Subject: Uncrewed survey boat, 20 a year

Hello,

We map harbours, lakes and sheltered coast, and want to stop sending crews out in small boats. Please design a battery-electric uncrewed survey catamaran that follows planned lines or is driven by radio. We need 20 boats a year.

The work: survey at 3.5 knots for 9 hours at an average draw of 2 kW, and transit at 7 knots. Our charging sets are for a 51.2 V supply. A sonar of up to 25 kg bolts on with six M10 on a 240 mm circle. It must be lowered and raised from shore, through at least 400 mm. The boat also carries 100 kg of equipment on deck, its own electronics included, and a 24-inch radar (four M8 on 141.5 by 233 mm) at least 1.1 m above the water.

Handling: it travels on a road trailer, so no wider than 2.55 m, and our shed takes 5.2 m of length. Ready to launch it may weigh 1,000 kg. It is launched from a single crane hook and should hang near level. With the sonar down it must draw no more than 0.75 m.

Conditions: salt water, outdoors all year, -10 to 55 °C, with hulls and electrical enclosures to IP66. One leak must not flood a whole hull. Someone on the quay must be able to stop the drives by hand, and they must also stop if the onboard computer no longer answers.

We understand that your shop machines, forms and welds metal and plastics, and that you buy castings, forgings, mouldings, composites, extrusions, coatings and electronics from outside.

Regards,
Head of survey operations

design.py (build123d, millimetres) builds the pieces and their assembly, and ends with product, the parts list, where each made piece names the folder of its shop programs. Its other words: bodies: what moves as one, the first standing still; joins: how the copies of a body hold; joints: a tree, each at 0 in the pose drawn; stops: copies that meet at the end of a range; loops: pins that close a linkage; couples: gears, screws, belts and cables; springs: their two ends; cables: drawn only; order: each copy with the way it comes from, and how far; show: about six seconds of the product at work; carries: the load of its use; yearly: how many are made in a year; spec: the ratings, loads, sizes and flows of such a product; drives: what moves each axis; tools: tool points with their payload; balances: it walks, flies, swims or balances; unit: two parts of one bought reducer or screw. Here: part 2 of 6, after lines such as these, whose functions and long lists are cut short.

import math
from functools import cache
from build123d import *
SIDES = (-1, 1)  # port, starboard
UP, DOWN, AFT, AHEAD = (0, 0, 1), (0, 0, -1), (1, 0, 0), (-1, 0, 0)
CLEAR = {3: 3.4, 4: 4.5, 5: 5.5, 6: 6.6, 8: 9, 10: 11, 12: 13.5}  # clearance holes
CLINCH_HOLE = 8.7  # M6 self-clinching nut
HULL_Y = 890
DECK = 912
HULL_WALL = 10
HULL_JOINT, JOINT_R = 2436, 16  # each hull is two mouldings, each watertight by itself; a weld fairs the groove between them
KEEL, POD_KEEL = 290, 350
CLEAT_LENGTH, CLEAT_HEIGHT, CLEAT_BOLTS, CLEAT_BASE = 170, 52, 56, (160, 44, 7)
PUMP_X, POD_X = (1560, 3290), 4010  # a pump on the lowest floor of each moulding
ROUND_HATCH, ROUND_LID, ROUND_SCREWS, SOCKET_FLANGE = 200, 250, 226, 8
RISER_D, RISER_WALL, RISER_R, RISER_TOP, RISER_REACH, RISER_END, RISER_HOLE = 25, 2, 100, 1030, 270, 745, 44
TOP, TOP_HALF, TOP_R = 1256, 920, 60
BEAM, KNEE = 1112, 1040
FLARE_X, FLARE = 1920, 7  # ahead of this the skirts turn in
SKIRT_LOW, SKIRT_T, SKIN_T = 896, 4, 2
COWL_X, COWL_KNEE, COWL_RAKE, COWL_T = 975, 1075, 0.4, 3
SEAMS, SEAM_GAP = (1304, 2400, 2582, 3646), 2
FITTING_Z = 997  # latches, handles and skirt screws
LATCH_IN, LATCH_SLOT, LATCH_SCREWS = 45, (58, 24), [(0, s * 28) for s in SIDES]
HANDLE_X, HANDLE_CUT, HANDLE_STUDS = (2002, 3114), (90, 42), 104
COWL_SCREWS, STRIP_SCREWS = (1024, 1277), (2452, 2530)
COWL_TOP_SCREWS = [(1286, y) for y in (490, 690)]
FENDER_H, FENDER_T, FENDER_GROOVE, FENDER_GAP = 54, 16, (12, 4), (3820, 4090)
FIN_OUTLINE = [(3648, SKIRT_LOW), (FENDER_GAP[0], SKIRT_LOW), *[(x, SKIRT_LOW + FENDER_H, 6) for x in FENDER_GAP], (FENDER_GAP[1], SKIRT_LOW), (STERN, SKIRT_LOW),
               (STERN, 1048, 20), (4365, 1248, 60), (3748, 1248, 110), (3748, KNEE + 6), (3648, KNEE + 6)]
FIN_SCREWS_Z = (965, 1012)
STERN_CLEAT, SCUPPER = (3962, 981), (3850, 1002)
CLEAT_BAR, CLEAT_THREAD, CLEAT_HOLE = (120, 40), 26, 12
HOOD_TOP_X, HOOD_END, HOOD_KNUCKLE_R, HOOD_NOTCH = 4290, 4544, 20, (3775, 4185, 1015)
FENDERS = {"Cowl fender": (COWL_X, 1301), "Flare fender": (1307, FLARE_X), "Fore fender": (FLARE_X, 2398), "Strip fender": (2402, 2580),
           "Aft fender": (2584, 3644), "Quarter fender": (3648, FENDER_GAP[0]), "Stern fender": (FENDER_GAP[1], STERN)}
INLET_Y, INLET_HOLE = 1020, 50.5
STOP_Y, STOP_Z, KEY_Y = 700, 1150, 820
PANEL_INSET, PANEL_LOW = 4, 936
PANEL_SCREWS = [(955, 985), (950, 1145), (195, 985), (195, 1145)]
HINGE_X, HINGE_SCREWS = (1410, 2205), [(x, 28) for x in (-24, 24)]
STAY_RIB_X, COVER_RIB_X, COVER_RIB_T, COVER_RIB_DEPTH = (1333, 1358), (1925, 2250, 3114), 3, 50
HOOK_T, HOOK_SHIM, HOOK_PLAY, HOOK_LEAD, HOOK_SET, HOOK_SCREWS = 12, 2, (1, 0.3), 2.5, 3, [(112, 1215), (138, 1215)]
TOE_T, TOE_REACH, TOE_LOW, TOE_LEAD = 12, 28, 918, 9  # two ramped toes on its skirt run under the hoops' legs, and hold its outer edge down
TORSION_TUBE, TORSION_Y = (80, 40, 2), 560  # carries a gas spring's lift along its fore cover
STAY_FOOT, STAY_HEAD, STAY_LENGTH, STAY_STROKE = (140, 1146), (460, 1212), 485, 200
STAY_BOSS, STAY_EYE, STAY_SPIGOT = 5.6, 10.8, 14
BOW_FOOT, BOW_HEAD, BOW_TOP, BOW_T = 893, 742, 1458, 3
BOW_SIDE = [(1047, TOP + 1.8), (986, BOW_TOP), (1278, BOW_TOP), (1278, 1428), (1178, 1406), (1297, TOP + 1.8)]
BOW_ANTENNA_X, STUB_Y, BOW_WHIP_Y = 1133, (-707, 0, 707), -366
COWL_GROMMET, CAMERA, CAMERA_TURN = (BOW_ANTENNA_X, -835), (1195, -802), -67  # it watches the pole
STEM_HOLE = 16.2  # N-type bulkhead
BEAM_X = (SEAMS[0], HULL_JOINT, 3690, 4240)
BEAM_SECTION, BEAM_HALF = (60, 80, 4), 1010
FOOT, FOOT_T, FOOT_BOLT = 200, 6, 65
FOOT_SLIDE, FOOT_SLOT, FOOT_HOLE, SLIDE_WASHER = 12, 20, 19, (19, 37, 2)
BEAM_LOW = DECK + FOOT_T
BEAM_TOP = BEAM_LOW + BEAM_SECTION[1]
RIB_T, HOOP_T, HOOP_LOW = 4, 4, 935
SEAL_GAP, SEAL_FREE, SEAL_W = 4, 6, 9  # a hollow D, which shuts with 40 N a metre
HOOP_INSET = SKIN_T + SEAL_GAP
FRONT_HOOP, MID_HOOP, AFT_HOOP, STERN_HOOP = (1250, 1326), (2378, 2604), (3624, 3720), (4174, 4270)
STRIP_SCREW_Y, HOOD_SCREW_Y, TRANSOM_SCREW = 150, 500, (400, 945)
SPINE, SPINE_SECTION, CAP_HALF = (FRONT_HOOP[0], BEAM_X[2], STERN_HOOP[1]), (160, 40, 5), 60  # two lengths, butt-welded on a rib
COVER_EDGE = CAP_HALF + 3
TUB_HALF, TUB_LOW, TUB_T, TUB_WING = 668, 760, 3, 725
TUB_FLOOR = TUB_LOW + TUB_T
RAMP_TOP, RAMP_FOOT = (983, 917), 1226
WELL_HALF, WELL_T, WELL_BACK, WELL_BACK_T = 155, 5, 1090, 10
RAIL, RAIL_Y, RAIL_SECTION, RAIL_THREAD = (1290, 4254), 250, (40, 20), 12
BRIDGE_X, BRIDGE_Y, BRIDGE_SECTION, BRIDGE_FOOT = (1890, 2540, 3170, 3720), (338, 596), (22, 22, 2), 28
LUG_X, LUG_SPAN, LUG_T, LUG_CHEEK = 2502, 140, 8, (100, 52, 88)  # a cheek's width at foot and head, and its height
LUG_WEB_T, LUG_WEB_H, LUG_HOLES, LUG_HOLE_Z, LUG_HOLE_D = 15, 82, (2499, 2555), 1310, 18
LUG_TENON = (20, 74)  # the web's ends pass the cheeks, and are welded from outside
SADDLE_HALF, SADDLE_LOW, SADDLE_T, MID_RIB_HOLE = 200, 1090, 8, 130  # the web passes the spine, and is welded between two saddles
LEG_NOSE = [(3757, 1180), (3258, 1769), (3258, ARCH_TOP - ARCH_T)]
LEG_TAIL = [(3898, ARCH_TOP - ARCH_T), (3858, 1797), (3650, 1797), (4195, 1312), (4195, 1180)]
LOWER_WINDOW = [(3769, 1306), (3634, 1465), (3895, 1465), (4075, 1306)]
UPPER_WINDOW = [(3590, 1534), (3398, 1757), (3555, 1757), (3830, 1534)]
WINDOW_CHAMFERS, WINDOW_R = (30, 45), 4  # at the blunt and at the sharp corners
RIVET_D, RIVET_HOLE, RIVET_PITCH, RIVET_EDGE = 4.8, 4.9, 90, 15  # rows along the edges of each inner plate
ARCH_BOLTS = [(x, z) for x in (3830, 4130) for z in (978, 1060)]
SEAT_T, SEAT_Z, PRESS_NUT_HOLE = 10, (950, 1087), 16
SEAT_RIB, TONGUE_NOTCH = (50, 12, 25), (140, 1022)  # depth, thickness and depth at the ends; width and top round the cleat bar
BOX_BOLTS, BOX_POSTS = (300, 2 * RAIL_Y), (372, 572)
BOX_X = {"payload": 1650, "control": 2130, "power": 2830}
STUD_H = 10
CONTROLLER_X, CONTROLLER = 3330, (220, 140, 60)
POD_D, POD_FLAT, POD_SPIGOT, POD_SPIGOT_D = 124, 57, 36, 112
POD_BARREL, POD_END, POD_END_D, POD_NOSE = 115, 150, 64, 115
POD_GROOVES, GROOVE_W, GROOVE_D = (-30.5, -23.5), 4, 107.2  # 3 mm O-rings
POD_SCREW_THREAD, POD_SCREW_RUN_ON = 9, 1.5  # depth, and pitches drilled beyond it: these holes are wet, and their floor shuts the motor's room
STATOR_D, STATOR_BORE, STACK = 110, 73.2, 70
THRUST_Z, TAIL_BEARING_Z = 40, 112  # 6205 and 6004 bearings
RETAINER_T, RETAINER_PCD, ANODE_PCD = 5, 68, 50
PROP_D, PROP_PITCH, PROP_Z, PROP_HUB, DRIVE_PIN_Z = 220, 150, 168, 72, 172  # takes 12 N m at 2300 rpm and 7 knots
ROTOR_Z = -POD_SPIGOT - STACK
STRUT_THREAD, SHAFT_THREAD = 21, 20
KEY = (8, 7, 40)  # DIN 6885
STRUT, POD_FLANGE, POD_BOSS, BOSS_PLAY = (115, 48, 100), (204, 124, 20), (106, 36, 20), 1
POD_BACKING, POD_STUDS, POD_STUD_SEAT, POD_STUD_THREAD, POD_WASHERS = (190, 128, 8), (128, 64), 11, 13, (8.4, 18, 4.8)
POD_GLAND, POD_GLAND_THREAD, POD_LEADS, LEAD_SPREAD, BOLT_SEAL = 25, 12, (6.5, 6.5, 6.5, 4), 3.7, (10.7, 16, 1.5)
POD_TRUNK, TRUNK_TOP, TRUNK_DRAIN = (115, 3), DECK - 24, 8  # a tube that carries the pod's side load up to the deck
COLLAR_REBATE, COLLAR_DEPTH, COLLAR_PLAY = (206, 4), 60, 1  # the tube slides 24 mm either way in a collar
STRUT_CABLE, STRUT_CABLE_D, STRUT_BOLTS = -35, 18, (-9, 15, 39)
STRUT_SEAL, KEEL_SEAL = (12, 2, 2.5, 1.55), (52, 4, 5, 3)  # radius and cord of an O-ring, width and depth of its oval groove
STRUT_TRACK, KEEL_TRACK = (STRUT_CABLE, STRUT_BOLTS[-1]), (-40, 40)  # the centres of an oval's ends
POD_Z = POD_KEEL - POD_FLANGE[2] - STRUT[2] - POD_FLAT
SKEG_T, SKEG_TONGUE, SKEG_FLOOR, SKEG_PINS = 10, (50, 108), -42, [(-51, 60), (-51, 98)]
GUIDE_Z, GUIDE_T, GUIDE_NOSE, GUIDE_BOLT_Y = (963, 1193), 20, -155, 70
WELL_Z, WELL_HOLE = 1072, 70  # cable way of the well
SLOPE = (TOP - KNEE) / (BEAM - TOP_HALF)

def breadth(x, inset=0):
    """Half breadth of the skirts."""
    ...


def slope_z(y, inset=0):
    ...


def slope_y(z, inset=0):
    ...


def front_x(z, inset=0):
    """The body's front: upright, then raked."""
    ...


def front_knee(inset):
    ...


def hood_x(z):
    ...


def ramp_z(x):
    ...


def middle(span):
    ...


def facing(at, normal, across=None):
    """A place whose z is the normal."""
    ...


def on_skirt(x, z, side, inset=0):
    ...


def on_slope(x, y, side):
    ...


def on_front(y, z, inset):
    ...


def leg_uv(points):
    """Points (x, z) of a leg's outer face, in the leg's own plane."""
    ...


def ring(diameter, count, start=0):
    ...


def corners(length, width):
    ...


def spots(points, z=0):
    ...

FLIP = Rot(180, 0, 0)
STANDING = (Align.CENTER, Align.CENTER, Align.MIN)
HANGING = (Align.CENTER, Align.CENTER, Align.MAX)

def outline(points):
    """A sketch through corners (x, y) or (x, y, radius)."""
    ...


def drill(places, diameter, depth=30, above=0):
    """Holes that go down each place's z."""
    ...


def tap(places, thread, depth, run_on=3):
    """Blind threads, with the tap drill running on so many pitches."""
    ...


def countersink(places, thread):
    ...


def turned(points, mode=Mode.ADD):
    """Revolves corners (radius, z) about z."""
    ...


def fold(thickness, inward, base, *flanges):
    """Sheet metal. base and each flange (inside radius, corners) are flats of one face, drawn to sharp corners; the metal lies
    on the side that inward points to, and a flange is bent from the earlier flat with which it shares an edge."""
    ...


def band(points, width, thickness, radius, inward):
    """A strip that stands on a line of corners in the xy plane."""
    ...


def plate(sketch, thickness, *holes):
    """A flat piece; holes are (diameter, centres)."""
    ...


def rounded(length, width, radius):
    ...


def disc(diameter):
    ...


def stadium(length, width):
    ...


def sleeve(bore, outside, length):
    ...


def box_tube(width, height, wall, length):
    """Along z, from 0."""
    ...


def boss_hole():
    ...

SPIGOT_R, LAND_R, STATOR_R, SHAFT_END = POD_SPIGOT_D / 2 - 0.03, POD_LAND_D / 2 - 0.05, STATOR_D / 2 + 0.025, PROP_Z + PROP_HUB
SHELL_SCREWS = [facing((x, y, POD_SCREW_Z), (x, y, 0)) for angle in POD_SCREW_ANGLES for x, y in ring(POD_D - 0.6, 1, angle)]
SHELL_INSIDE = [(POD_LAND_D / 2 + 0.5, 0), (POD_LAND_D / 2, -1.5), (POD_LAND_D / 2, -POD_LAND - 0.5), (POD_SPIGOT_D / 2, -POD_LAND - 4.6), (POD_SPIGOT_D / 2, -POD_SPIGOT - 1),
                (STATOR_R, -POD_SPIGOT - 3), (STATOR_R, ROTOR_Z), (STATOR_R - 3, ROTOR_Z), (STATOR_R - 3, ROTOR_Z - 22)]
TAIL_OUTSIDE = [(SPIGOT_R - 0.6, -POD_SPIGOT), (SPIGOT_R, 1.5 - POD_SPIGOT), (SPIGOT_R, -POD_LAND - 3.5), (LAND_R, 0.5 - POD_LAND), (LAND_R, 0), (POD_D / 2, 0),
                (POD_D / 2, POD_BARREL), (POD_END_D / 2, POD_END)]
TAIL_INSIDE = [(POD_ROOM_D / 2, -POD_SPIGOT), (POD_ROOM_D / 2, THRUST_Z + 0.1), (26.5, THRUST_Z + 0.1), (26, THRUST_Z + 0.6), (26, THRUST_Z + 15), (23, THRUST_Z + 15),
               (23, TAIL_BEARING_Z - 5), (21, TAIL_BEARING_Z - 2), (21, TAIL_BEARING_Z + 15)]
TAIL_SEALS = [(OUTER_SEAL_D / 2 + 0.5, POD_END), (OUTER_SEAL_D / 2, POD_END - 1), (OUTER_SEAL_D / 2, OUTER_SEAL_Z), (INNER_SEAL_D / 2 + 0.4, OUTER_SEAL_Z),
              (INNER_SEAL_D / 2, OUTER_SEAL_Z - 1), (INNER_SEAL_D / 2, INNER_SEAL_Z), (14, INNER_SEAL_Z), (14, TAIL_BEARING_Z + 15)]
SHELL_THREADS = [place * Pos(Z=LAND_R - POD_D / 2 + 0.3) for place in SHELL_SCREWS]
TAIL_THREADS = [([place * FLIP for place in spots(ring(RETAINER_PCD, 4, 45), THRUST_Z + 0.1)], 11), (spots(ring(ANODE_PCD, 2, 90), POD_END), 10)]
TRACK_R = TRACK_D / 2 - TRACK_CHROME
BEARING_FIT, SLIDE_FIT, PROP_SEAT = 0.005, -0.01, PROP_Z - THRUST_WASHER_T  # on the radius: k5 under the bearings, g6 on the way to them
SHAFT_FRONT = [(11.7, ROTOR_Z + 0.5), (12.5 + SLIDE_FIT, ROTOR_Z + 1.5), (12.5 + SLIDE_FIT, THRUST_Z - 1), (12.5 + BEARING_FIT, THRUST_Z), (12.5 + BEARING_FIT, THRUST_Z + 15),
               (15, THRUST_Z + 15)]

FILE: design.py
SHAFT_BACK = [(5, SHAFT_END + 21), (6, SHAFT_END + 20), (6, SHAFT_END - 2), (7.3, SHAFT_END - 2), (7.98, SHAFT_END - 3), (7.98, PROP_SEAT), (9, PROP_SEAT),
              (TRACK_R, PROP_SEAT - 3), (TRACK_R, TAIL_BEARING_Z + 13), (10 + BEARING_FIT, TAIL_BEARING_Z + 12), (10 + BEARING_FIT, TAIL_BEARING_Z),
              (12, TAIL_BEARING_Z), (15, TAIL_BEARING_Z - 3), (15, THRUST_Z + 15)]
KEY_SEAT = facing((8.5, 0, ROTOR_Z + STACK / 2), AFT, UP)
SPACER = (25.1, 32, THRUST_Z + POD_SPIGOT)
SKEG_PIN_HOLES = [facing((x, math.sqrt((POD_D / 2) ** 2 - (x + 3) ** 2), z), (0, 1, 0)) for x, z in SKEG_PINS]


def skeg_slot():
    """Along the pod's axis."""
    return Pos(middle(SKEG_TONGUE), 0) * rounded(SKEG_TONGUE[1] - SKEG_TONGUE[0] + 12, SKEG_T + 0.4, 5)


def make_pod_shell():
    r = POD_D / 2
    with BuildPart() as shell:
        with BuildSketch(Plane.XZ):
            with BuildLine():
                Polyline((0, -POD_NOSE - r), (0, SHELL_INSIDE[-1][1]), *SHELL_INSIDE[::-1], (r, 0), (r, -POD_NOSE))
                RadiusArc((r, -POD_NOSE), (0, -POD_NOSE - r), r)
            make_face()
        revolve(axis=Axis.Z)
        drill(SHELL_SCREWS, CLEAR[5], 8, above=1)
        drill(SHELL_SCREWS, 11.2, 0, above=1)
        countersink(SHELL_SCREWS, 5)
    return shell.part


def make_pod_tail():
    """Carries both bearings, the seals, the strut (at +x) and the skeg."""
    top = [facing((POD_FLAT, 0, POD_BARREL / 2 + u), AFT) for u in (STRUT_CABLE, *STRUT_BOLTS)]
    with BuildPart() as tail:
        turned(TAIL_OUTSIDE + TAIL_SEALS + TAIL_INSIDE[::-1])
        for z in POD_GROOVES:
            add(Pos(Z=z - GROOVE_W / 2) * sleeve(GROOVE_D, POD_D, GROOVE_W), mode=Mode.SUBTRACT)
        with Locations((POD_FLAT, 0, -POD_SPIGOT)):
            Box(POD_D, POD_D, POD_SPIGOT + POD_END, align=(Align.MIN, Align.CENTER, Align.MIN), mode=Mode.SUBTRACT)
        drill(top[:1], STRUT_CABLE_D, 16)
        tap(top[1:], 10, STRUT_THREAD)
        extrude(facing((SKEG_FLOOR, 0, 0), AHEAD, UP) * skeg_slot(), POD_D / 2, mode=Mode.SUBTRACT)
        drill(SKEG_PIN_HOLES, 6, POD_D)
        tap(SHELL_THREADS, 5, POD_SCREW_THREAD, POD_SCREW_RUN_ON)
        for places, depth in TAIL_THREADS:
            tap(places, 5, depth)
    return tail.part


def key_outline():
    return rounded(KEY[2], KEY[0], 3.99)


def make_propeller_shaft():
    with BuildPart() as shaft:
        turned([(0, SHAFT_FRONT[0][1]), *SHAFT_FRONT, *SHAFT_BACK[-2::-1], (0, SHAFT_BACK[0][1])])
        tap([Pos(Z=SHAFT_FRONT[0][1]) * FLIP], 8, SHAFT_THREAD)
        drill([facing((8, 0, DRIVE_PIN_Z), AFT)], 5, 16)
        extrude(KEY_SEAT * key_outline(), 5, mode=Mode.SUBTRACT)
    return shaft.part


def make_key():
    return plate(key_outline(), KEY[1])


def make_rotor_spacer():
    return sleeve(*SPACER)


def make_bearing_retainer():
    return plate(disc(84), RETAINER_T, (46, [(0, 0)]), (CLEAR[5], ring(RETAINER_PCD, 4, 45)))


def make_stator():
    """Its flying leads leave the aft winding head."""
    with BuildPart() as stator:
        turned([(STATOR_BORE / 2, 0), (39, 0), (39, -14, 4), (50, -14, 4), (50, 0), (STATOR_D / 2, 0), (STATOR_D / 2, STACK), (43, STACK), (43, STACK + 14),
                (38, STACK + 14), (38, STACK), (STATOR_BORE / 2, STACK)])
    return stator.part


def make_rotor():
    with BuildPart() as rotor:
        Cylinder(STATOR_BORE / 2 - 0.6, STACK, align=STANDING)
        Hole(12.52)
        Box(15.8, KEY[0], STACK, align=(Align.MIN, Align.CENTER, Align.MIN), mode=Mode.SUBTRACT)
    return rotor.part


def make_anode():
    with BuildPart() as anode:
        turned([(14, 0), (POD_END_D / 2, 0), (POD_END_D / 2 - 1, 14), (14, 14)])
        drill(spots(ring(ANODE_PCD, 2, 90), 14), CLEAR[5])
        drill(spots(ring(ANODE_PCD, 2, 90), 14), 9.5, 6)
    return anode.part


def make_propeller(left):
    sections = []
    for radius, chord, thick, skew in ((22, 42, 9, 0), (40, 54, 7, 2), (60, 72, 5.5, 5), (80, 76, 4, 10), (97, 56, 3, 16), (PROP_D / 2 - 4, 22, 2, 21)):
        pitch = math.atan(PROP_PITCH / (2 * math.pi * max(radius, 30)))
        plane = Plane((radius, skew, PROP_HUB / 2), x_dir=(0, -math.cos(pitch), math.sin(pitch)), z_dir=AFT)
        sections.append(Wire([Edge.make_ellipse(chord / 2, thick / 2, plane)]))
    blade = Solid.make_loft(sections)
    with BuildPart() as propeller:
        turned([(0, 0), (30, 0), (29, 50), (22, PROP_HUB), (0, PROP_HUB)])
        with PolarLocations(0, 3):
            add(blade)
        Hole(8.03)
        Box(38, 5.1, DRIVE_PIN_Z - PROP_Z + 3, align=STANDING, mode=Mode.SUBTRACT)
        if not left:
            mirror(about=Plane.XZ, mode=Mode.REPLACE)
    return propeller.part


def make_skeg():
    """Its tongue is pinned in the tail's slot, so that a bent one can be changed."""
    (first, last), root, top = SKEG_TONGUE, -POD_D / 2, SKEG_FLOOR - 0.5
    blade = [(root, 15), (root, first), (top, first, 2), (top, last, 2), (root, last), (-140, 160, 20), (-POD_Z + 14, 205, 5), (-POD_Z, 205, 5), (-POD_Z, 115, 25)]
    return plate(outline(blade), SKEG_T, (6.2, SKEG_PINS))


def foil():
    with BuildSketch() as section:
        Ellipse(STRUT[0] / 2, STRUT[1] / 2)
    return section.face()


STRUT_HOLES = (STRUT_CABLE_D, [(STRUT_CABLE, 0)]), (CLEAR[10], [(u, 0) for u in STRUT_BOLTS])


def seal_track(ends, radius):
    """An oval round the holes of a joint."""
    return Pos(middle(ends), 0) * stadium(ends[1] - ends[0] + 2 * radius, 2 * radius)


def seal_groove(face, ends, seal):
    radius, _, width, depth = seal
    extrude(face * (seal_track(ends, radius + width / 2) - seal_track(ends, radius - width / 2)), -depth, mode=Mode.SUBTRACT)


def make_oval_seal(ends, seal):
    """An O-ring as it lies in its groove."""
    track = seal_track(ends, seal[0]).outer_wire()
    with BuildPart() as o_ring:
        sweep(Plane(track @ 0, z_dir=track % 0) * disc(seal[1]), track)
    return o_ring.part


def strut_blank():
    return plate(foil(), STRUT[2], *STRUT_HOLES)


def make_pod_strut():
    with BuildPart() as strut:
        add(strut_blank())
        for face in (Pos(Z=STRUT[2]), FLIP):
            seal_groove(face, STRUT_TRACK, STRUT_SEAL)
    return strut.part


def flange_outline():
    return stadium(*POD_FLANGE[:2])


def make_pod_flange():
    """Its boss carries the heads of the strut's bolts, and the gland that shuts the motor's room."""
    face, top = POD_FLANGE[2], POD_FLANGE[2] + POD_BOSS[2]
    with BuildPart() as flange:
        extrude(flange_outline(), face)
        extrude(stadium(*POD_BOSS[:2]), top)
        for diameter, centres in STRUT_HOLES:
            drill(spots(centres, top), diameter, top)
        drill([Pos(STRUT_CABLE, 0, top)], POD_GLAND, POD_GLAND_THREAD)
        drill([Pos(STRUT_CABLE, 0, top)], POD_GLAND - 1.5, POD_GLAND_THREAD + 4.5)
        tap(spots(corners(*POD_STUDS), face), 8, POD_STUD_THREAD)
        seal_groove(Pos(Z=face), KEEL_TRACK, KEEL_SEAL)
    return flange.part


def make_pod_stud():
    with BuildPart() as rod:
        Cylinder(4, 50, align=HANGING)
        chamfer(rod.edges().filter_by(GeomType.CIRCLE), 0.6)
    return rod.part


def make_pod_backing():
    """It passes the round hatch."""
    length, width, thickness = POD_BACKING
    return plate(rounded(length, width, 55) - boss_hole(), thickness, (CLEAR[8], corners(*POD_STUDS)))


TRUNK_FOOT = POD_KEEL + HULL_WALL + POD_BACKING[2]
TRUNK_LENGTH = TRUNK_TOP - TRUNK_FOOT
TRUNK_LIMBER = facing((POD_TRUNK[0] / 2, 0, TRUNK_DRAIN), AFT)


def make_pod_trunk():
    """Welded on the backing, round the boss and the leads; it drains at its foot."""
    outside, wall = POD_TRUNK
    with BuildPart() as tube:
        add(sleeve(outside - 2 * wall, outside, TRUNK_LENGTH))
        drill([TRUNK_LIMBER], TRUNK_DRAIN, wall + 2)
    return tube.part


COLLAR_R, COLLAR_BORE_R = (ROUND_HATCH - COLLAR_PLAY) / 2, (POD_TRUNK[0] + COLLAR_PLAY) / 2
COLLAR_OUTSIDE = [(COLLAR_BORE_R + 14, -COLLAR_DEPTH), (COLLAR_R, -HULL_WALL - 4), (COLLAR_R, -COLLAR_REBATE[1]),
                  *[((COLLAR_REBATE[0] - COLLAR_PLAY) / 2, z) for z in (-COLLAR_REBATE[1], 0)]]
COLLAR_INSIDE = [(COLLAR_BORE_R + 8, -COLLAR_DEPTH), (COLLAR_BORE_R, 10 - COLLAR_DEPTH), (COLLAR_BORE_R, 0)]


def make_trunk_collar():
    """Lies in the rebate of the deck's hatch, under the gasket. Its mouth finds the trunk, which it sets upright and leaves free to slide."""
    with BuildPart() as collar:
        turned(COLLAR_OUTSIDE + COLLAR_INSIDE[::-1])
    return collar.part


# ---------------------------------------------------------------- cross frame

def make_cross_beam():
    return box_tube(*BEAM_SECTION, 2 * BEAM_HALF)


def make_beam_foot():
    """The hull slides under it."""
    with BuildPart() as foot:
        with BuildSketch():
            RectangleRounded(FOOT, FOOT, 20)
            with Locations(*corners(2 * FOOT_BOLT, 2 * FOOT_BOLT)):
                SlotCenterToCenter(2 * FOOT_SLIDE, FOOT_SLOT, mode=Mode.SUBTRACT)
        extrude(amount=FOOT_T)
    return foot.part


def make_fixed_foot():
    """Locates the hull, and bridges its joint."""
    return plate(rounded(FOOT, FOOT, 20), FOOT_T, (FOOT_HOLE, corners(2 * FOOT_BOLT, 2 * FOOT_BOLT)))


HINGE_LINE = (CAP_HALF + COVER_EDGE) / 2
CAP_SCREWS = [(x + u, s * (HINGE_LINE - v)) for s in SIDES for x in HINGE_X for u, v in HINGE_SCREWS]
SPINE_HOLES = [facing((y, SPINE_SECTION[1] / 2, x - SPINE[0]), (0, 1, 0)) for x, y in CAP_SCREWS]
SPINE_LOW = TOP - HOOP_INSET - SPINE_SECTION[1]
LUG_ROOT = (HULL_JOINT + RIB_T / 2 + SADDLE_T, LUG_X + LUG_SPAN / 2)


def lug_slot():
    """Where the lifting web passes the spine and its cap, seen from above."""
    return Pos(middle(LUG_ROOT), 0) * rounded(LUG_ROOT[1] - LUG_ROOT[0] + 8, LUG_WEB_T + 0.4, 4.1)


def make_spine():
    """Along z, its top toward +y."""
    with BuildPart() as spine:
        add(box_tube(*SPINE_SECTION, SPINE[1] - SPINE[0]))
        drill(SPINE_HOLES, 7, SPINE_SECTION[2] + 1)
        extrude(facing((0, 0, -SPINE[0]), (0, 1, 0), UP) * lug_slot(), SPINE_SECTION[1], both=True, mode=Mode.SUBTRACT)
    return spine.part


def make_spine_tail():
    return box_tube(*SPINE_SECTION, SPINE[2] - SPINE[1])


def make_spine_cap():
    start, end = SEAMS[0] + SEAM_GAP, SEAMS[3] - SEAM_GAP
    return plate(Pos(middle((start, end)), 0) * rounded(end - start, 2 * CAP_HALF, 2) - lug_slot(), HOOP_INSET, (5, CAP_SCREWS))


RIB_WINDOW_Y, RIB_WINDOW_Z = (330, 730), 1120


def rib_windows(*windows):
    """Each by its y and its width, and one under the spine."""
    return [Pos(s * y, RIB_WINDOW_Z) * rounded(width, 160, 40) for y, width in windows for s in SIDES] + [Pos(0, 1095) * rounded(200, 130, 30)]


def rib(front, windows):
    """Drawn flat: x is the boat's y, and y its z."""
    inset = HOOP_INSET + HOOP_T
    top, side = TOP - inset, breadth(BEAM_X[0] - RIB_T / 2 if front else FLARE_X, SKIRT_T + HOOP_T)
    foot = [(side, BEAM_TOP)] if front else [(side, HOOP_LOW), (BEAM_HALF + 2, HOOP_LOW), (BEAM_HALF + 2, BEAM_TOP)]
    notch = SPINE_SECTION[0] / 2 + 0.3
    half = [(notch, SPINE_LOW), (notch, top), (slope_y(top, inset), top, TOP_R - inset + 1), (side, slope_z(side, inset), 12), *foot]
    with BuildPart() as web:
        extrude(outline(half + [(-y, *rest) for y, *rest in half[::-1]]), RIB_T)
        extrude(windows, RIB_T, mode=Mode.SUBTRACT)
    return web.part


def make_floor_web():
    """Hangs the rails and the tub's floor from a beam, drawn flat; water passes under its middle."""
    outer, inner, top = RAIL_Y + RAIL_SECTION[0] / 2 + 0.5, RAIL_Y - RAIL_SECTION[0] / 2 - 0.5, TUB_FLOOR + RAIL_SECTION[1]
    half = [(outer + 25, BEAM_LOW), (outer + 25, TUB_FLOOR), (outer, TUB_FLOOR), (outer, top), (inner, top), (inner, TUB_FLOOR), (20, TUB_FLOOR), (20, top, 15)]
    with BuildPart() as web:
        extrude(outline(half + [(-y, *rest) for y, *rest in half[::-1]]), RIB_T)
        extrude(Pos(0, middle((top, BEAM_LOW))) * rounded(360, 80, 30), RIB_T, mode=Mode.SUBTRACT)
    return web.part


def make_cable_bridge():
    """The harness runs under it, and is tied to it."""
    (width, height, thickness), half = BRIDGE_SECTION, (BRIDGE_Y[1] - BRIDGE_Y[0]) / 2
    with BuildPart() as bridge:
        band([(-half - BRIDGE_FOOT, 0), (-half, 0), (-half, height), (half, height), (half, 0), (half + BRIDGE_FOOT, 0)], width, thickness, 3, (0, 1, 0))
    return bridge.part


def make_front_rib():
    return rib(True, rib_windows((385, 350), (760, 290)))


def make_mid_rib():
    """Carries the boat when it hangs."""
    return rib(False, [Pos(s * y, RIB_WINDOW_Z) * disc(MID_RIB_HOLE) for y in RIB_WINDOW_Y for s in SIDES])


def make_rib():
    return rib(False, rib_windows(*[(y, 180) for y in RIB_WINDOW_Y]))


def hoop(span, side, nuts):
    """Half a landing under a seam of the covers, from the spine down behind the skirt."""
    top, inner = TOP - HOOP_INSET, side * SPINE_SECTION[0] / 2
    crown = [(x, side * slope_y(top, HOOP_INSET), top) for x in span]
    knee = [(x, side * breadth(x, SKIRT_T), slope_z(breadth(x, SKIRT_T), HOOP_INSET)) for x in span]
    fold(HOOP_T, DOWN, [(x, inner, top) for x in span[::-1]] + crown, (TOP_R - HOOP_INSET - HOOP_T, crown[::-1] + knee),
         (6, knee[::-1] + [(x, y, HOOP_LOW) for x, y, _ in knee]))
    drill(nuts, CLINCH_HOLE, 12)


def front_hoop(side):
    with BuildPart() as landing:
        hoop(FRONT_HOOP, side, [on_skirt(COWL_SCREWS[1], FITTING_Z, side)] + [Pos(x, side * y, TOP) for x, y in COWL_TOP_SCREWS])
    return landing.part


def make_front_hoop_port():
    return front_hoop(-1)


def make_front_hoop_starboard():
    return front_hoop(1)


def make_mid_hoop():
    with BuildPart() as landing:
        hoop(MID_HOOP, 1, [on_skirt(x, FITTING_Z, 1) for x in STRIP_SCREWS] + [Pos(middle(MID_HOOP), STRIP_SCREW_Y, TOP)])
        drill([on_slope(middle(MID_HOOP), INLET_Y, 1)], 74, 12)
    return landing.part


def make_aft_hoop():
    with BuildPart() as landing:
        hoop(AFT_HOOP, 1, [on_skirt(middle(AFT_HOOP), z, 1) for z in FIN_SCREWS_Z] + [Pos(middle(AFT_HOOP), HOOD_SCREW_Y, TOP)])
    return landing.part


def tub(start, end, wing, *more):
    """The wet deck between the hulls; wing is the outer edge (x, y) of the flange that laps over each hull."""
    flanges = []
    for s in SIDES:
        y, high = s * TUB_HALF, BEAM_LOW - TUB_T
        flanges += [(4, [(start, y, TUB_LOW), (wing[-1][0], y, TUB_LOW), (wing[-1][0], y, high), (start, y, high)]),
                    (4, [(wing[-1][0], y, high), (start, y, high), *[(x, s * out, high) for x, out in wing]])]
    fold(TUB_T, UP, [(start, -TUB_HALF, TUB_LOW), (end, -TUB_HALF, TUB_LOW), (end, TUB_HALF, TUB_LOW), (start, TUB_HALF, TUB_LOW)], *flanges, *more)
    drill(spots([(end - 80, y) for y in (-600, 0, 600)], TUB_FLOOR), 20)  # drains
    drill(spots([(x, s * (HULL_Y - RISER_REACH)) for x in PUMP_X if start < x < end for s in SIDES], TUB_FLOOR), RISER_HOLE)


def make_fore_tub():
    with BuildPart() as deck:
        tub(BEAM_X[0], HULL_JOINT, [(BEAM_X[0], 785), (1700, TUB_WING), (HULL_JOINT, TUB_WING)])
    return deck.part


TRANSOM_SCREWS = [facing((HOOD_END, s * TRANSOM_SCREW[0], TRANSOM_SCREW[1]), AFT) for s in SIDES]


def make_aft_tub():
    end, half = HOOD_END - SKIN_T, TUB_HALF - 10
    with BuildPart() as deck:
        tub(HULL_JOINT, end, [(HULL_JOINT, TUB_WING), (end - 10, TUB_WING)], (4, [(end, -half, TUB_LOW), (end, half, TUB_LOW), (end, half, 970), (end, -half, 970)]))
        drill(TRANSOM_SCREWS, CLINCH_HOLE, 8)
    return deck.part


def make_bow_ramp():
    on_ramp = lambda x, y: (x, y, ramp_z(x))
    half = [on_ramp(RAMP_FOOT, 760), on_ramp(RAMP_TOP[0], 790), on_ramp(RAMP_TOP[0], WELL_HALF), on_ramp(WELL_BACK, WELL_HALF)]
    with BuildPart() as ramp:
        fold(TUB_T, DOWN, half + [(x, -y, z) for x, y, z in half[::-1]],
             (4, [(RAMP_FOOT, -760, TUB_FLOOR), (RAMP_FOOT, 760, TUB_FLOOR), (BEAM_X[0], 750, TUB_FLOOR), (BEAM_X[0], -750, TUB_FLOOR)]))
    return ramp.part


BULKHEAD_INSET = PANEL_INSET + SKIN_T
WELL_TOP = TOP - HOOP_INSET - HOOP_T


def make_well_side():
    """Drawn flat: x is the boat's x, and y its z."""
    inset, beam = BULKHEAD_INSET + TUB_T, BEAM_X[0] - BEAM_SECTION[0] / 2
    front, rib_x = COWL_X + inset, BEAM_X[0] - RIB_T / 2
    return plate(outline([(front, ramp_z(front)), (1180, ramp_z(1180)), (beam, BEAM_LOW), (beam, BEAM_TOP), (rib_x, BEAM_TOP), (rib_x, WELL_TOP),
                          (front_x(WELL_TOP, inset), WELL_TOP), (front, front_knee(inset), 10)]), WELL_T)


def make_well_back():
    """Drawn flat: x is the boat's y, and y its z."""
    low = ramp_z(WELL_BACK)
    bolts = [(s * GUIDE_BOLT_Y, z + GUIDE_T / 2) for z in GUIDE_Z for s in SIDES]
    return plate(outline([(-WELL_HALF, low), (WELL_HALF, low), (WELL_HALF, WELL_TOP), (-WELL_HALF, WELL_TOP)]), WELL_BACK_T,
                 (CLEAR[10], bolts), (WELL_HOLE, [(0, WELL_Z)]))


def front_flats(side, inset, inner, low, top, edge):
    """The upright and the raked flat of a front piece, whose rim stays edge inside the cowl."""
    knee, outer = front_knee(inset), breadth(COWL_X + inset, edge)
    at = lambda y, z: (front_x(z, inset), side * y, z)
    return ([at(inner, low), at(outer, low), at(outer, knee), at(inner, knee)],
            [at(inner, knee), at(outer, knee), at(outer, slope_z(outer, edge + 8)), at(slope_y(top, edge + 8), top), at(inner, top)])


def make_bow_bulkhead():
    """Behind the front panels, open in the middle for the pole's well; its end flanges take the cowl."""
    knee, x, low = front_knee(BULKHEAD_INSET), COWL_X + BULKHEAD_INSET, RAMP_TOP[1]
    at = lambda y, z: (front_x(z, BULKHEAD_INSET), y, z)
    flats = {s: front_flats(s, BULKHEAD_INSET, WELL_HALF, low, WELL_TOP, SKIRT_T) for s in SIDES}
    raked = flats[1][1][:4] + flats[-1][1][3::-1] + [at(-WELL_HALF, 1226), at(WELL_HALF, 1226)]
    ends = [[(u, s * breadth(u, SKIRT_T), z) for u, z in ((x, HOOP_LOW), (1060, HOOP_LOW), (1060, knee - 15), (x, knee - 15))] for s in SIDES]
    with BuildPart() as bulkhead:
        fold(TUB_T, AFT, raked, *[(4, flats[s][0]) for s in SIDES], *[(4, end) for end in ends])
        drill([on_front(s * y, z, PANEL_INSET) for y, z in PANEL_SCREWS for s in SIDES], CLINCH_HOLE, 8)
        drill([on_skirt(COWL_SCREWS[0], FITTING_Z, s) for s in SIDES], CLINCH_HOLE, 10)
        for z, height in ((995, 90), (1160, 100)):
            extrude([facing(at(s * 560, z), on_front(0, z, 0).z_axis.direction, (0, 1, 0)) * rounded(600, height, 30) for s in SIDES], -5, mode=Mode.SUBTRACT)
    return bulkhead.part


BUFFER_X = [x + s * BOX_BOLTS[0] / 2 for x in BOX_X.values() for s in SIDES]
CONTROLLER_SCREWS = [(s * (CONTROLLER[0] / 2 + 12), 0) for s in SIDES]


def make_equipment_rail():
    with BuildPart() as rail:
        with Locations((RAIL[0], 0, 0)):
            Box(RAIL[1] - RAIL[0], *RAIL_SECTION, align=(Align.MIN, Align.CENTER, Align.MIN))
        drill([Pos(x, 0, RAIL_SECTION[1]) for x in BUFFER_X], 8)
        tap([Pos(CONTROLLER_X + u, 0, RAIL_SECTION[1]) for u, _ in CONTROLLER_SCREWS], 6, RAIL_THREAD)
    return rail.part


def make_arch_seat():
    start, end = BEAM_X[2] + RIB_T / 2, BEAM_X[3] - RIB_T / 2
    return plate(outline(leg_uv([(start, SEAT_Z[0]), (end, SEAT_Z[0]), (end, SEAT_Z[1]), (start, SEAT_Z[1])])), SEAT_T, (PRESS_NUT_HOLE, leg_uv(ARCH_BOLTS)))


def make_seat_rib():
    """Stands behind the seat between its two rows of nuts, and carries the cleat's pull to the ribs."""
    (depth, thickness, end), half = SEAT_RIB, (BEAM_X[3] - BEAM_X[2] - RIB_T) / 2
    side = [(half, 0), (half, end), (half - 100, depth, 40)]
    return plate(outline(side + [(-x, *rest) for x, *rest in side[::-1]]), thickness)

def make_lifting_cheek():
    """Steadies the web against a pull to one side."""
    foot, head, height = LUG_CHEEK
    mortise = Pos(0, middle(LUG_TENON)) * Rectangle(LUG_WEB_T + 0.4, LUG_TENON[1] - LUG_TENON[0] + 0.4)
    return plate(outline([(-foot / 2, 0), (foot / 2, 0), (head / 2, height, 18), (-head / 2, height, 18)]) - mortise, LUG_T)


def make_lifting_web():
    """Drawn flat: x is the boat's x, and y its z."""
    (root, back), front, top = LUG_ROOT, LUG_X - LUG_SPAN / 2, TOP + LUG_WEB_H
    sketch = outline([(front, top), (front, TOP), (root, TOP), (root, SADDLE_LOW), (back, SADDLE_LOW), (back, top)])
    tenons = Pos(LUG_X, TOP + middle(LUG_TENON)) * Rectangle(LUG_SPAN + 2 * LUG_T, LUG_TENON[1] - LUG_TENON[0])
    return plate(sketch + tenons, LUG_WEB_T, (LUG_HOLE_D, [(x, LUG_HOLE_Z) for x in LUG_HOLES]))


def make_lifting_saddle():
    """Cradles the spine, and brings the web's pull to its side walls; the forward one doubles the mid rib. Drawn flat: x is the boat's y, and y its z."""
    notch, top = SPINE_SECTION[0] / 2 + 0.3, TOP - HOOP_INSET - HOOP_T
    half = [(notch, SPINE_LOW), (notch, top), (SADDLE_HALF, top), (SADDLE_HALF, SPINE_LOW - 20, 30), (30, SADDLE_LOW, 30)]
    return plate(outline(half + [(-y, *rest) for y, *rest in half[::-1]]), SADDLE_T)


# ---------------------------------------------------------------- covers

FORE_COVER, MID_STRIP, AFT_COVER = ((a + SEAM_GAP, b - SEAM_GAP) for a, b in zip(SEAMS, SEAMS[1:]))


def stations(span):
    return [span[0], FLARE_X, span[1]] if span[0] < FLARE_X < span[1] else list(span)


def skin(span, side):
    """The top and the slope of a cover, down to its skirt."""
    crown = [(x, side * TOP_HALF, TOP) for x in span]
    edge = [(x, side * breadth(x, SKIRT_T), slope_z(breadth(x, SKIRT_T))) for x in stations(span)]
    fold(SKIN_T, DOWN, [(x, side * COVER_EDGE, TOP) for x in span[::-1]] + crown, (TOP_R - SKIN_T, crown[::-1] + edge))


def latch_x(span):
    return [span[0] - SEAM_GAP + LATCH_IN, span[1] + SEAM_GAP - LATCH_IN]


def latch_screws(span, side):
    return [on_skirt(x, FITTING_Z, side) * place for x in latch_x(span) for place in spots(LATCH_SCREWS)]


def skirt(span, side, handle_x=None):
    """The stiff lower edge of a cover, which follows the hull and carries latches, handle and fender."""
    xs = stations(span)
    low, high = ([(x, side * breadth(x), z(x)) for x in xs] for z in (lambda x: SKIRT_LOW, lambda x: slope_z(breadth(x, SKIRT_T)) + 1))
    flats = [[low[k], low[k + 1], high[k + 1], high[k]] for k in range(len(xs) - 1)]
    fold(SKIRT_T, (0, -side, 0), flats[0], *[(6, flat) for flat in flats[1:]])
    if handle_x:
        handle = on_skirt(handle_x, FITTING_Z, side)
        extrude([on_skirt(x, FITTING_Z, side) * rounded(*LATCH_SLOT, 10) for x in latch_x(span)], -SKIRT_T, mode=Mode.SUBTRACT)
        drill(latch_screws(span, side), 4)
        drill([handle * Pos(s * HANDLE_STUDS / 2, 0) for s in SIDES], CLEAR[4])
        extrude(handle * rounded(*HANDLE_CUT, 4), -SKIRT_T, mode=Mode.SUBTRACT)


def fore_cover(side):
    with BuildPart() as cover:
        skin(FORE_COVER, side)
        drill([Pos(x + u, side * (HINGE_LINE + v), TOP) for x in HINGE_X for u, v in HINGE_SCREWS], CLEAR[5])
    return cover.part


def make_fore_cover_port():
    return fore_cover(-1)


def make_fore_cover_starboard():
    return fore_cover(1)


def fore_skirt(side):
    with BuildPart() as edge:
        skirt(FORE_COVER, side, HANDLE_X[0])
    return edge.part


def make_fore_skirt_port():
    return fore_skirt(-1)


def make_fore_skirt_starboard():
    return fore_skirt(1)


def make_aft_cover():
    with BuildPart() as cover:
        skin(AFT_COVER, 1)
    return cover.part


def make_aft_skirt():
    with BuildPart() as edge:
        skirt(AFT_COVER, 1, HANDLE_X[1])
    return edge.part


def mid_strip(side):
    skin(MID_STRIP, side)
    drill([Pos(middle(MID_STRIP), side * STRIP_SCREW_Y, TOP)], CLEAR[6])


def make_mid_strip_port():
    with BuildPart() as strip:
        mid_strip(-1)
        drill([on_slope(middle(MID_STRIP), INLET_Y, -1)], INLET_HOLE, 5)
    return strip.part


def make_mid_strip_starboard():
    with BuildPart() as strip:
        mid_strip(1)
    return strip.part


def make_strip_skirt():
    with BuildPart() as edge:
        skirt(MID_STRIP, 1)
        drill([on_skirt(x, FITTING_Z, 1) for x in STRIP_SCREWS], 7.5)
    return edge.part


def cover_rib(x, inner_end, *holes):
    """A stiffener under a cover, drawn flat: x is the boat's y, and y its z."""
    top, side, deep = TOP - SKIN_T, breadth(x, SKIRT_T + 0.3), COVER_RIB_DEPTH + 12
    points = [(slope_y(top, SKIN_T), top, TOP_R), (side, slope_z(side, SKIN_T)), (side, KNEE - 2), (slope_y(KNEE - 2, deep), KNEE - 2),
              (slope_y(TOP - deep, deep), TOP - deep, 60), *inner_end]
    return plate(outline(points), COVER_RIB_T, *holes)


PLAIN_END = [(140, TOP - COVER_RIB_DEPTH - 12), (100, TOP - 20), (100, TOP - SKIN_T)]


TORSION_X, TORSION_Z = (STAY_RIB_X[0] - 4, COVER_RIB_X[1] + COVER_RIB_T + 4), TOP - SKIN_T - TORSION_TUBE[1] / 2


def notched_rib(x, *holes):
    """Welded round the torsion tube."""
    with BuildPart() as web:
        add(cover_rib(x, PLAIN_END, *holes))
        with BuildSketch(), Locations((TORSION_Y, TORSION_Z)):
            Rectangle(TORSION_TUBE[0] + 0.4, TORSION_TUBE[1] + 0.4)
        extrude(amount=COVER_RIB_T, mode=Mode.SUBTRACT)
    return web.part


def make_torsion_tube():
    return box_tube(*TORSION_TUBE, TORSION_X[1] - TORSION_X[0])


def make_fore_cover_rib():
    return notched_rib(FLARE_X)


def make_stay_rib():
    """Two of them hold a gas spring's eye between them."""
    return notched_rib(STAY_RIB_X[0], (STAY_SPIGOT, [STAY_HEAD]))


def make_stay_yoke():
    """Two of them hang under the spine, and hold the feet of both gas springs."""
    y, z = STAY_FOOT
    half = [(SPINE_SECTION[0] / 2 - 2, SPINE_LOW), (y + 20, z + 14, 15), (y + 20, z - 20, 15)]
    return plate(outline(half + [(-u, *rest) for u, *rest in half[::-1]]), COVER_RIB_T, (STAY_SPIGOT, [(s * y, z) for s in SIDES]))


def make_cover_rib():
    return cover_rib(FLARE_X, PLAIN_END)


def make_hook_rib():
    """Runs beside a hoop, and carries a hook in two upright slots."""
    with BuildPart() as web:
        add(cover_rib(FLARE_X, [(96, TOP - COVER_RIB_DEPTH - 12, 4), (96, TOP - SKIN_T)]))
        with BuildSketch(), Locations(*HOOK_SCREWS):
            SlotCenterToCenter(2 * HOOK_SET, CLEAR[5], rotation=90)
        extrude(amount=COVER_RIB_T, mode=Mode.SUBTRACT)
    return web.part


def hook_outline():
    side, top, under = SPINE_SECTION[0] / 2 + 4, TOP - SKIN_T - HOOK_SET, SPINE_LOW - HOOK_PLAY[1]
    return outline([(154, top, 6), (side, top, 4), (side, under, 4), (62, under, 20), (40, under - 9, 4), (40, under - 24, 4), (154, under - 24, 6)])


def make_cover_hook():
    """Slides along a hoop's edge; its ramp runs under the spine and draws the cover down on its seals. Drawn flat, like its rib."""
    with BuildPart() as hook:
        extrude(hook_outline(), HOOK_T)
        chamfer(hook.edges().group_by(Axis.Z)[0] + hook.edges().group_by(Axis.Z)[-1], HOOK_LEAD)
        drill(spots(HOOK_SCREWS, HOOK_T), 5)
    return hook.part


def make_cover_toe():
    """Welded to its skirt while the cover is clamped down on its seals. Drawn flat: x is the boat's y, and y its z."""
    root, top = BEAM - SKIRT_T, HOOP_LOW - HOOK_PLAY[1]
    return plate(outline([(root, TOE_LOW), (root, top), (root - 2 * HOOP_T, top, 10), (root - TOE_REACH, top - TOE_LEAD, 3), (root - TOE_REACH, TOE_LOW, 3)]), TOE_T)


def seal_section():
    """Drawn free, standing on the x axis."""
    return outline([(-SEAL_W / 2, 0), (SEAL_W / 2, 0), *[(s * SEAL_W / 2, SEAL_FREE, SEAL_W / 2 - 0.5) for s in (1, -1)]])


def make_seam_seal(x):
    """It lies on a hoop, drawn flat: x is the boat's y, and y its z."""
    top, end = TOP - HOOP_INSET, breadth(x, 25)
    with BuildPart() as seal:
        with BuildLine(Plane.XY.offset(SEAL_W / 2)):
            FilletPolyline((85, top), (slope_y(top, HOOP_INSET), top), (end, slope_z(end, HOOP_INSET)), radius=TOP_R - HOOP_INSET)
        sweep(Plane((85, top, SEAL_W / 2), x_dir=DOWN, z_dir=AFT) * seal_section())
    return seal.part


def make_spine_seal():
    with BuildPart() as seal:
        extrude(Plane.YZ * seal_section(), 500, both=True)
    return seal.part


def fender_length(span):
    return round((span[1] - span[0]) / (math.cos(math.radians(FLARE)) if span[0] < FLARE_X else 1))


def fender(span):
    """A hollow double-D section along x, its back on z = 0."""
    with BuildPart() as strip:
        extrude(Plane.YZ * fender_section(), fender_length(span) / 2, both=True)
    return strip.part


def make_cowl_fender():
    return fender(FENDERS["Cowl fender"])


def make_flare_fender():
    return fender(FENDERS["Flare fender"])


def make_fore_fender():
    return fender(FENDERS["Fore fender"])


def make_strip_fender():
    return fender(FENDERS["Strip fender"])


def make_aft_fender():
    return fender(FENDERS["Aft fender"])


def make_quarter_fender():
    return fender(FENDERS["Quarter fender"])


def make_stern_fender():
    return fender(FENDERS["Stern fender"])


def fender_section():
    (width, depth), half = FENDER_GROOVE, FENDER_H / 2
    side = [(half, 0), (half - 2, FENDER_T, 7), (width / 2, FENDER_T, 6)]
    skin = outline([*side, (0, FENDER_T - depth, 3), *[(-y, *rest) for y, *rest in side[::-1]]])
    return (skin - [Pos(s * (half - 2) / 2, FENDER_T / 2) * rounded(17, FENDER_T - 8, 3) for s in SIDES]).face()


def make_cowl():
    """The orange nose of the body."""
    end, flanges = SEAMS[0] - SEAM_GAP, []
    brow, inset = front_x(TOP), SKIRT_T - COWL_T
    for s in SIDES:
        side = lambda x, z: (x, s * breadth(x, inset), z)
        knee_x = front_x(slope_z(breadth(1015, inset)))
        knee = [side(x, slope_z(breadth(x, inset))) for x in (knee_x, end)]
        flanges += [(TOP_R - COWL_T, [(end, s * TOP_HALF, TOP), (brow, s * TOP_HALF, TOP), *knee]),
                    (20 + COWL_T + 1, [*knee, side(end, SKIRT_LOW), side(COWL_X, SKIRT_LOW), side(COWL_X, COWL_KNEE)])]
    lip = [(front_x(z), s * (BOW_FOOT - 5), z) for s, z in ((-1, TOP), (1, TOP), (1, TOP - 24), (-1, TOP - 24))]
    with BuildPart() as cowl:
        fold(COWL_T, DOWN, [(brow, -TOP_HALF, TOP), (end, -TOP_HALF, TOP), (end, TOP_HALF, TOP), (brow, TOP_HALF, TOP)], *flanges, (4, lip))
        drill([on_skirt(x, FITTING_Z, s) for x in COWL_SCREWS for s in SIDES] + [Pos(x, s * y, TOP) for x, y in COWL_TOP_SCREWS for s in SIDES], 7.5, 6)
        drill([Pos(*COWL_GROMMET, TOP)], 30, 5)
        drill([Pos(*CAMERA, TOP)], STEM_HOLE, 5)
    return cowl.part


def make_bow_frame():
    """The antenna bridge on the cowl."""
    y_at = lambda z: BOW_FOOT + (BOW_HEAD - BOW_FOOT) * (z - TOP) / (BOW_TOP - TOP)
    along = lambda a, b, z: a[0] + (b[0] - a[0]) * (z - a[1]) / (b[1] - a[1])
    front, back = BOW_SIDE[:2], BOW_SIDE[4:]
    flanges = []
    for s in SIDES:
        flanges.append((4, [(x, s * y_at(z), z) for x, z in BOW_SIDE]))
        for edge, low, high, width in ((front, 1266, 1416, 32), (back, 1266, 1368, 40)):
            flanges.append((4, [(along(*edge, z), s * (y_at(z) - inside), z) for z, inside in ((low, 0), (high, 0), (high, width), (low, width))]))
    lip = [(along(*front, z), s * (BOW_HEAD - 6), z) for s, z in ((-1, BOW_TOP), (1, BOW_TOP), (1, BOW_TOP - 32), (-1, BOW_TOP - 32))]
    with BuildPart() as frame:
        fold(BOW_T, DOWN, [(x, s * BOW_HEAD, BOW_TOP) for x, s in ((front[1][0], -1), (BOW_SIDE[2][0], -1), (BOW_SIDE[2][0], 1), (front[1][0], 1))], *flanges, (4, lip))
        drill([Pos(BOW_ANTENNA_X, y, BOW_TOP) for y in (*STUB_Y, BOW_WHIP_Y)], STEM_HOLE, 5)
    return frame.part


def front_panel(side):
    upright, raked = front_flats(side, PANEL_INSET, WELL_HALF + 2, PANEL_LOW, WELL_TOP, SKIRT_T + 2)
    with BuildPart() as panel:
        fold(SKIN_T, AFT, upright, (4, raked))
        drill([on_front(side * y, z, PANEL_INSET) for y, z in PANEL_SCREWS], 7.5, 5)
    return panel.part


def make_front_panel_port():
    return front_panel(-1)


def make_front_panel_starboard():
    return front_panel(1)


HOOD_SCREWS = [Pos(middle(span), s * HOOD_SCREW_Y, TOP) for s in SIDES for span in (AFT_HOOP, STERN_HOOP)]
*STOP_BUTTONS, MAIN_SWITCH = (facing((hood_x(STOP_Z), y, STOP_Z), (TOP - KNEE, 0, HOOD_END - HOOD_TOP_X)) for y in (-STOP_Y, STOP_Y, KEY_Y))


def make_stern_hood():
    """Slides off aft between the arch's legs, and lays the pods' hatches open."""
    start, outer = SEAMS[3] + SEAM_GAP, BEAM - SKIRT_T - 0.5
    _, last, inner = HOOD_NOTCH
    slope = [(start, TOP_HALF), (HOOD_TOP_X - 3, TOP_HALF), (hood_x(slope_z(outer)) - 3, outer), (last, outer), (last, inner), (start, inner)]
    back = [(BOW_FOOT - 5, TOP), (slope_y(TOP - 30, 4), TOP - 30), (slope_y(KNEE, 4), KNEE)]
    back = [(hood_x(z), y, z) for y, z in back + [(-y, z) for y, z in back[::-1]]]
    transom = [(HOOD_END, s * (outer - 4), z) for s, z in ((-1, KNEE), (1, KNEE), (1, DECK + 4), (-1, DECK + 4))]
    with BuildPart() as hood:
        fold(SKIN_T, DOWN, [(start, -TOP_HALF, TOP), (HOOD_TOP_X, -TOP_HALF, TOP), (HOOD_TOP_X, TOP_HALF, TOP), (start, TOP_HALF, TOP)],
             *[(TOP_R - SKIN_T, [(x, s * y, slope_z(y)) for x, y in slope]) for s in SIDES], (4, back), (HOOD_KNUCKLE_R, transom))
        drill(HOOD_SCREWS + TRANSOM_SCREWS, 7.5, 5)
        drill([*STOP_BUTTONS, MAIN_SWITCH], 22.3, 5)  # 22 mm control units
    return hood.part


CORNER_X, CORNER_Y = (SEAMS[3] + SEAM_GAP, HOOD_NOTCH[0]), (HOOD_NOTCH[2] + 1, BEAM - SKIRT_T)


def make_hood_corner():
    """Closes the slope ahead of a leg, and stays with the cheek."""
    return plate(rounded(CORNER_X[1] - CORNER_X[0], (CORNER_Y[1] - CORNER_Y[0]) * math.hypot(1, SLOPE), 1), SKIN_T)


FIN_SCREWS = [(middle(span), z) for span in (AFT_HOOP, STERN_HOOP) for z in FIN_SCREWS_Z]


def make_stern_cheek():
    """Drawn flat: x is the boat's x, and y its z."""
    cleat = [(STERN_CLEAT[0] + s * CLEAT_BOLTS / 2, STERN_CLEAT[1]) for s in SIDES]
    return plate(outline(FIN_OUTLINE) - Pos(*SCUPPER) * rounded(36, 16, 7.9), SKIRT_T, (7.5, FIN_SCREWS), (CLEAT_HOLE, cleat))


def make_latch_body():
    with BuildPart() as body:
        turned([(5.1, -SKIRT_T - HOOP_T + 0.2), (11, -SKIRT_T - HOOP_T + 0.2), (11, 0), (38, 0), (37, 5), (33, 10), (23, 10), (22, 2), (5.1, 2)])
        drill(spots(LATCH_SCREWS, 10), CLEAR[4])
        drill(spots(LATCH_SCREWS, 10), 7.6, 4)
    return body.part


def make_latch_handle():
    """With its spindle and its ramped cam."""
    cam = -SKIRT_T - HOOP_T
    with BuildPart() as handle:
        turned([(0, cam), (5, cam), (5, 2), (21, 2), (21, 5), (0, 5)])
        extrude(Pos(Z=5) * rounded(40, 10, 4), 7)
        loft([Pos(14, 0, cam) * rounded(40, 6, 2), Pos(14, 0, cam - 2.5) * rounded(48, 20, 9)])  # the ramp that draws the cover in
        extrude(Pos(14, 0, cam - 2.5) * rounded(48, 20, 9), -3.5)
    return handle.part


def make_cover_handle():
    """A recessed pull with two studs."""
    with BuildPart() as handle:
        extrude(rounded(120, 62, 5), 3)
        extrude(rounded(HANDLE_CUT[0] - 1, HANDLE_CUT[1] - 1, 4), -20)
        extrude(Pos(Z=3) * rounded(HANDLE_CUT[0] - 5, HANDLE_CUT[1] - 5, 3), -21, mode=Mode.SUBTRACT)
        with Locations(*[(s * HANDLE_STUDS / 2, 0, 0) for s in SIDES]):
            Cylinder(2, 11, align=HANGING)
    return handle.part


def make_hinge_leaf(fixed):
    """The pin runs along x at z = 4; the fixed leaf lies toward -y."""
    way = -1 if fixed else 1
    with BuildPart() as leaf:
        extrude(Pos(0, way * 22.5) * rounded(76, 36, 3), 2)
        for x, length in ((-27, 22), (27, 22)) if fixed else ((0, 31.6),):
            with Locations((x, 0, 4)):
                Cylinder(4, length, rotation=(0, 90, 0))
            with Locations((x, way * 4, 0)):
                Box(length, 8, 2, align=STANDING)
        with Locations((0, 0, 4)):
            Cylinder(2 if fixed else 2.05, 76, rotation=(0, 90, 0), mode=Mode.ADD if fixed else Mode.SUBTRACT)
        drill(spots([(u, way * v) for u, v in HINGE_SCREWS], 2), CLEAR[5])
    return leaf.part


BOSS_PROFILE = [(STAY_SPIGOT / 2 - 0.2, -COVER_RIB_T), (STAY_SPIGOT / 2 - 0.2, 0), (9, 0), (9, STAY_BOSS - 1), (8, STAY_BOSS)]
CLIP_Z = 2 * (COVER_RIB_T + STAY_BOSS) + STAY_EYE + 0.5


def make_stay_boss():
    """Welded into a rib or yoke, it keeps the gas spring's tube clear of it."""
    with BuildPart() as boss:
        turned([(4.1, -COVER_RIB_T), *BOSS_PROFILE, (4.1, STAY_BOSS)])
    return boss.part


def make_stay_pin():
    """With a groove for a DIN 6799 clip."""
    with BuildPart() as pin:
        turned([(0, -3), (5.5, -3), (6, -2.5), (6, 0), (3.98, 0), (3.98, CLIP_Z), (3, CLIP_Z), (3, CLIP_Z + 0.8), (3.98, CLIP_Z + 0.8), (3.98, CLIP_Z + 2.5),
                (3.4, CLIP_Z + 3), (0, CLIP_Z + 3)])
    return pin.part


def make_e_clip():
    with BuildPart() as clip:
        add(sleeve(6, 12, 0.7))
        Box(12, 5.3, 2, align=(Align.MIN, Align.CENTER, Align.CENTER), mode=Mode.SUBTRACT)
    return clip.part


def make_gas_spring(rod):
    """Along x from its own eye, whose pin runs along z."""
    along = Location((0, 0, 0), (0, 90, 0))
    reach = STAY_STROKE + 40
    with BuildPart() as part:
        Cylinder(8, 10)
        Box(20, 12, 10, align=(Align.MIN, Align.CENTER, Align.CENTER))
        if rod:
            with Locations(along * Pos(Z=18)):
                Cylinder(4, STAY_LENGTH - reach - 18, align=STANDING)
            with Locations(along * Pos(Z=STAY_LENGTH - reach)):  # piston
                Cylinder(7.4, 10, align=STANDING)
        else:
            with Locations(along * Pos(Z=20)):
                Cylinder(9, reach + 2, align=STANDING)
            drill([along * Pos(Z=reach)], 15, reach - 26)
            drill([along * Pos(Z=reach + 22)], 8.2, 23)
        Cylinder(4.05, 10, mode=Mode.SUBTRACT)
    return part.part


def make_charge_inlet():
    with BuildPart() as inlet:
        turned([(0, -45), (25, -45), (25, 0), (44, 0), (44, 4), (36, 6), (36, 20, 5), (0, 22)])
        with Locations((0, 0, 18)):
            Box(50, 9, 10, align=STANDING)
    return inlet.part


CONTROL_DEPTH = 47
CONTROL_BACK = [(0, -CONTROL_DEPTH - STUD_H), (6, -CONTROL_DEPTH - STUD_H), (6, -CONTROL_DEPTH), (10.5, -CONTROL_DEPTH), (10.5, -14), (11, -14), (11, 0)]  # with an M12 socket


def make_stop_button():
    with BuildPart() as button:
        turned([*CONTROL_BACK, (14.7, 0), (14.7, 11), (9, 11), (9, 20), (20, 22), (20, 39, 8), (0, 39)])
    return button.part


def make_main_switch():
    """Drawn without its key."""
    with BuildPart() as switch:
        turned([*CONTROL_BACK, (14.7, 0), (14.7, 11), (10, 13), (10, 20), (0, 20)])
        extrude(Pos(Z=20) * rounded(9, 2.4, 1), -12, mode=Mode.SUBTRACT)
    return switch.part


# ---------------------------------------------------------------- arch

def window_corners(window):
    """With its corners cut off, in the leg's own plane."""
    sharp = [Vector(p) for p in leg_uv(window)]
    return [tuple(p + (sharp[(k + s) % 4] - p).normalized() * WINDOW_CHAMFERS[k % 2])[:2] for k, p in enumerate(sharp) for s in SIDES]


def leg_plate(points, thickness, *holes, rivets=()):
    with BuildPart() as side:
        extrude(outline(leg_uv(points)), thickness)
        extrude([outline([(*p, WINDOW_R) for p in window_corners(window)]) for window in (LOWER_WINDOW, UPPER_WINDOW)], thickness, mode=Mode.SUBTRACT)
        for diameter, centres in holes:
            drill(spots(leg_uv(centres), thickness), diameter)
        if rivets:
            drill(spots(rivets, thickness), RIVET_HOLE)
    return side.part


def rivet_row(start, end, side):
    """Evenly spaced beside an edge, to its left if side is 1."""
    start, edge = Vector(start), Vector(end) - Vector(start)
    beside, count = Vector(UP).cross(edge).normalized() * side * RIVET_EDGE, round(edge.length / RIVET_PITCH)
    return [tuple(start + beside + edge * (k + 0.5) / count)[:2] for k in range(count)]


RIVET_EDGES = [(*leg_uv(LEG_NOSE[:2]), -1), (*leg_uv(LEG_TAIL[2:4]), -1),
               *[(points[k - 1], points[k], 1) for points in map(window_corners, (LOWER_WINDOW, UPPER_WINDOW)) for k in range(0, 8, 2)]]
RIVETS = [centre for edge in RIVET_EDGES for centre in rivet_row(*edge)]
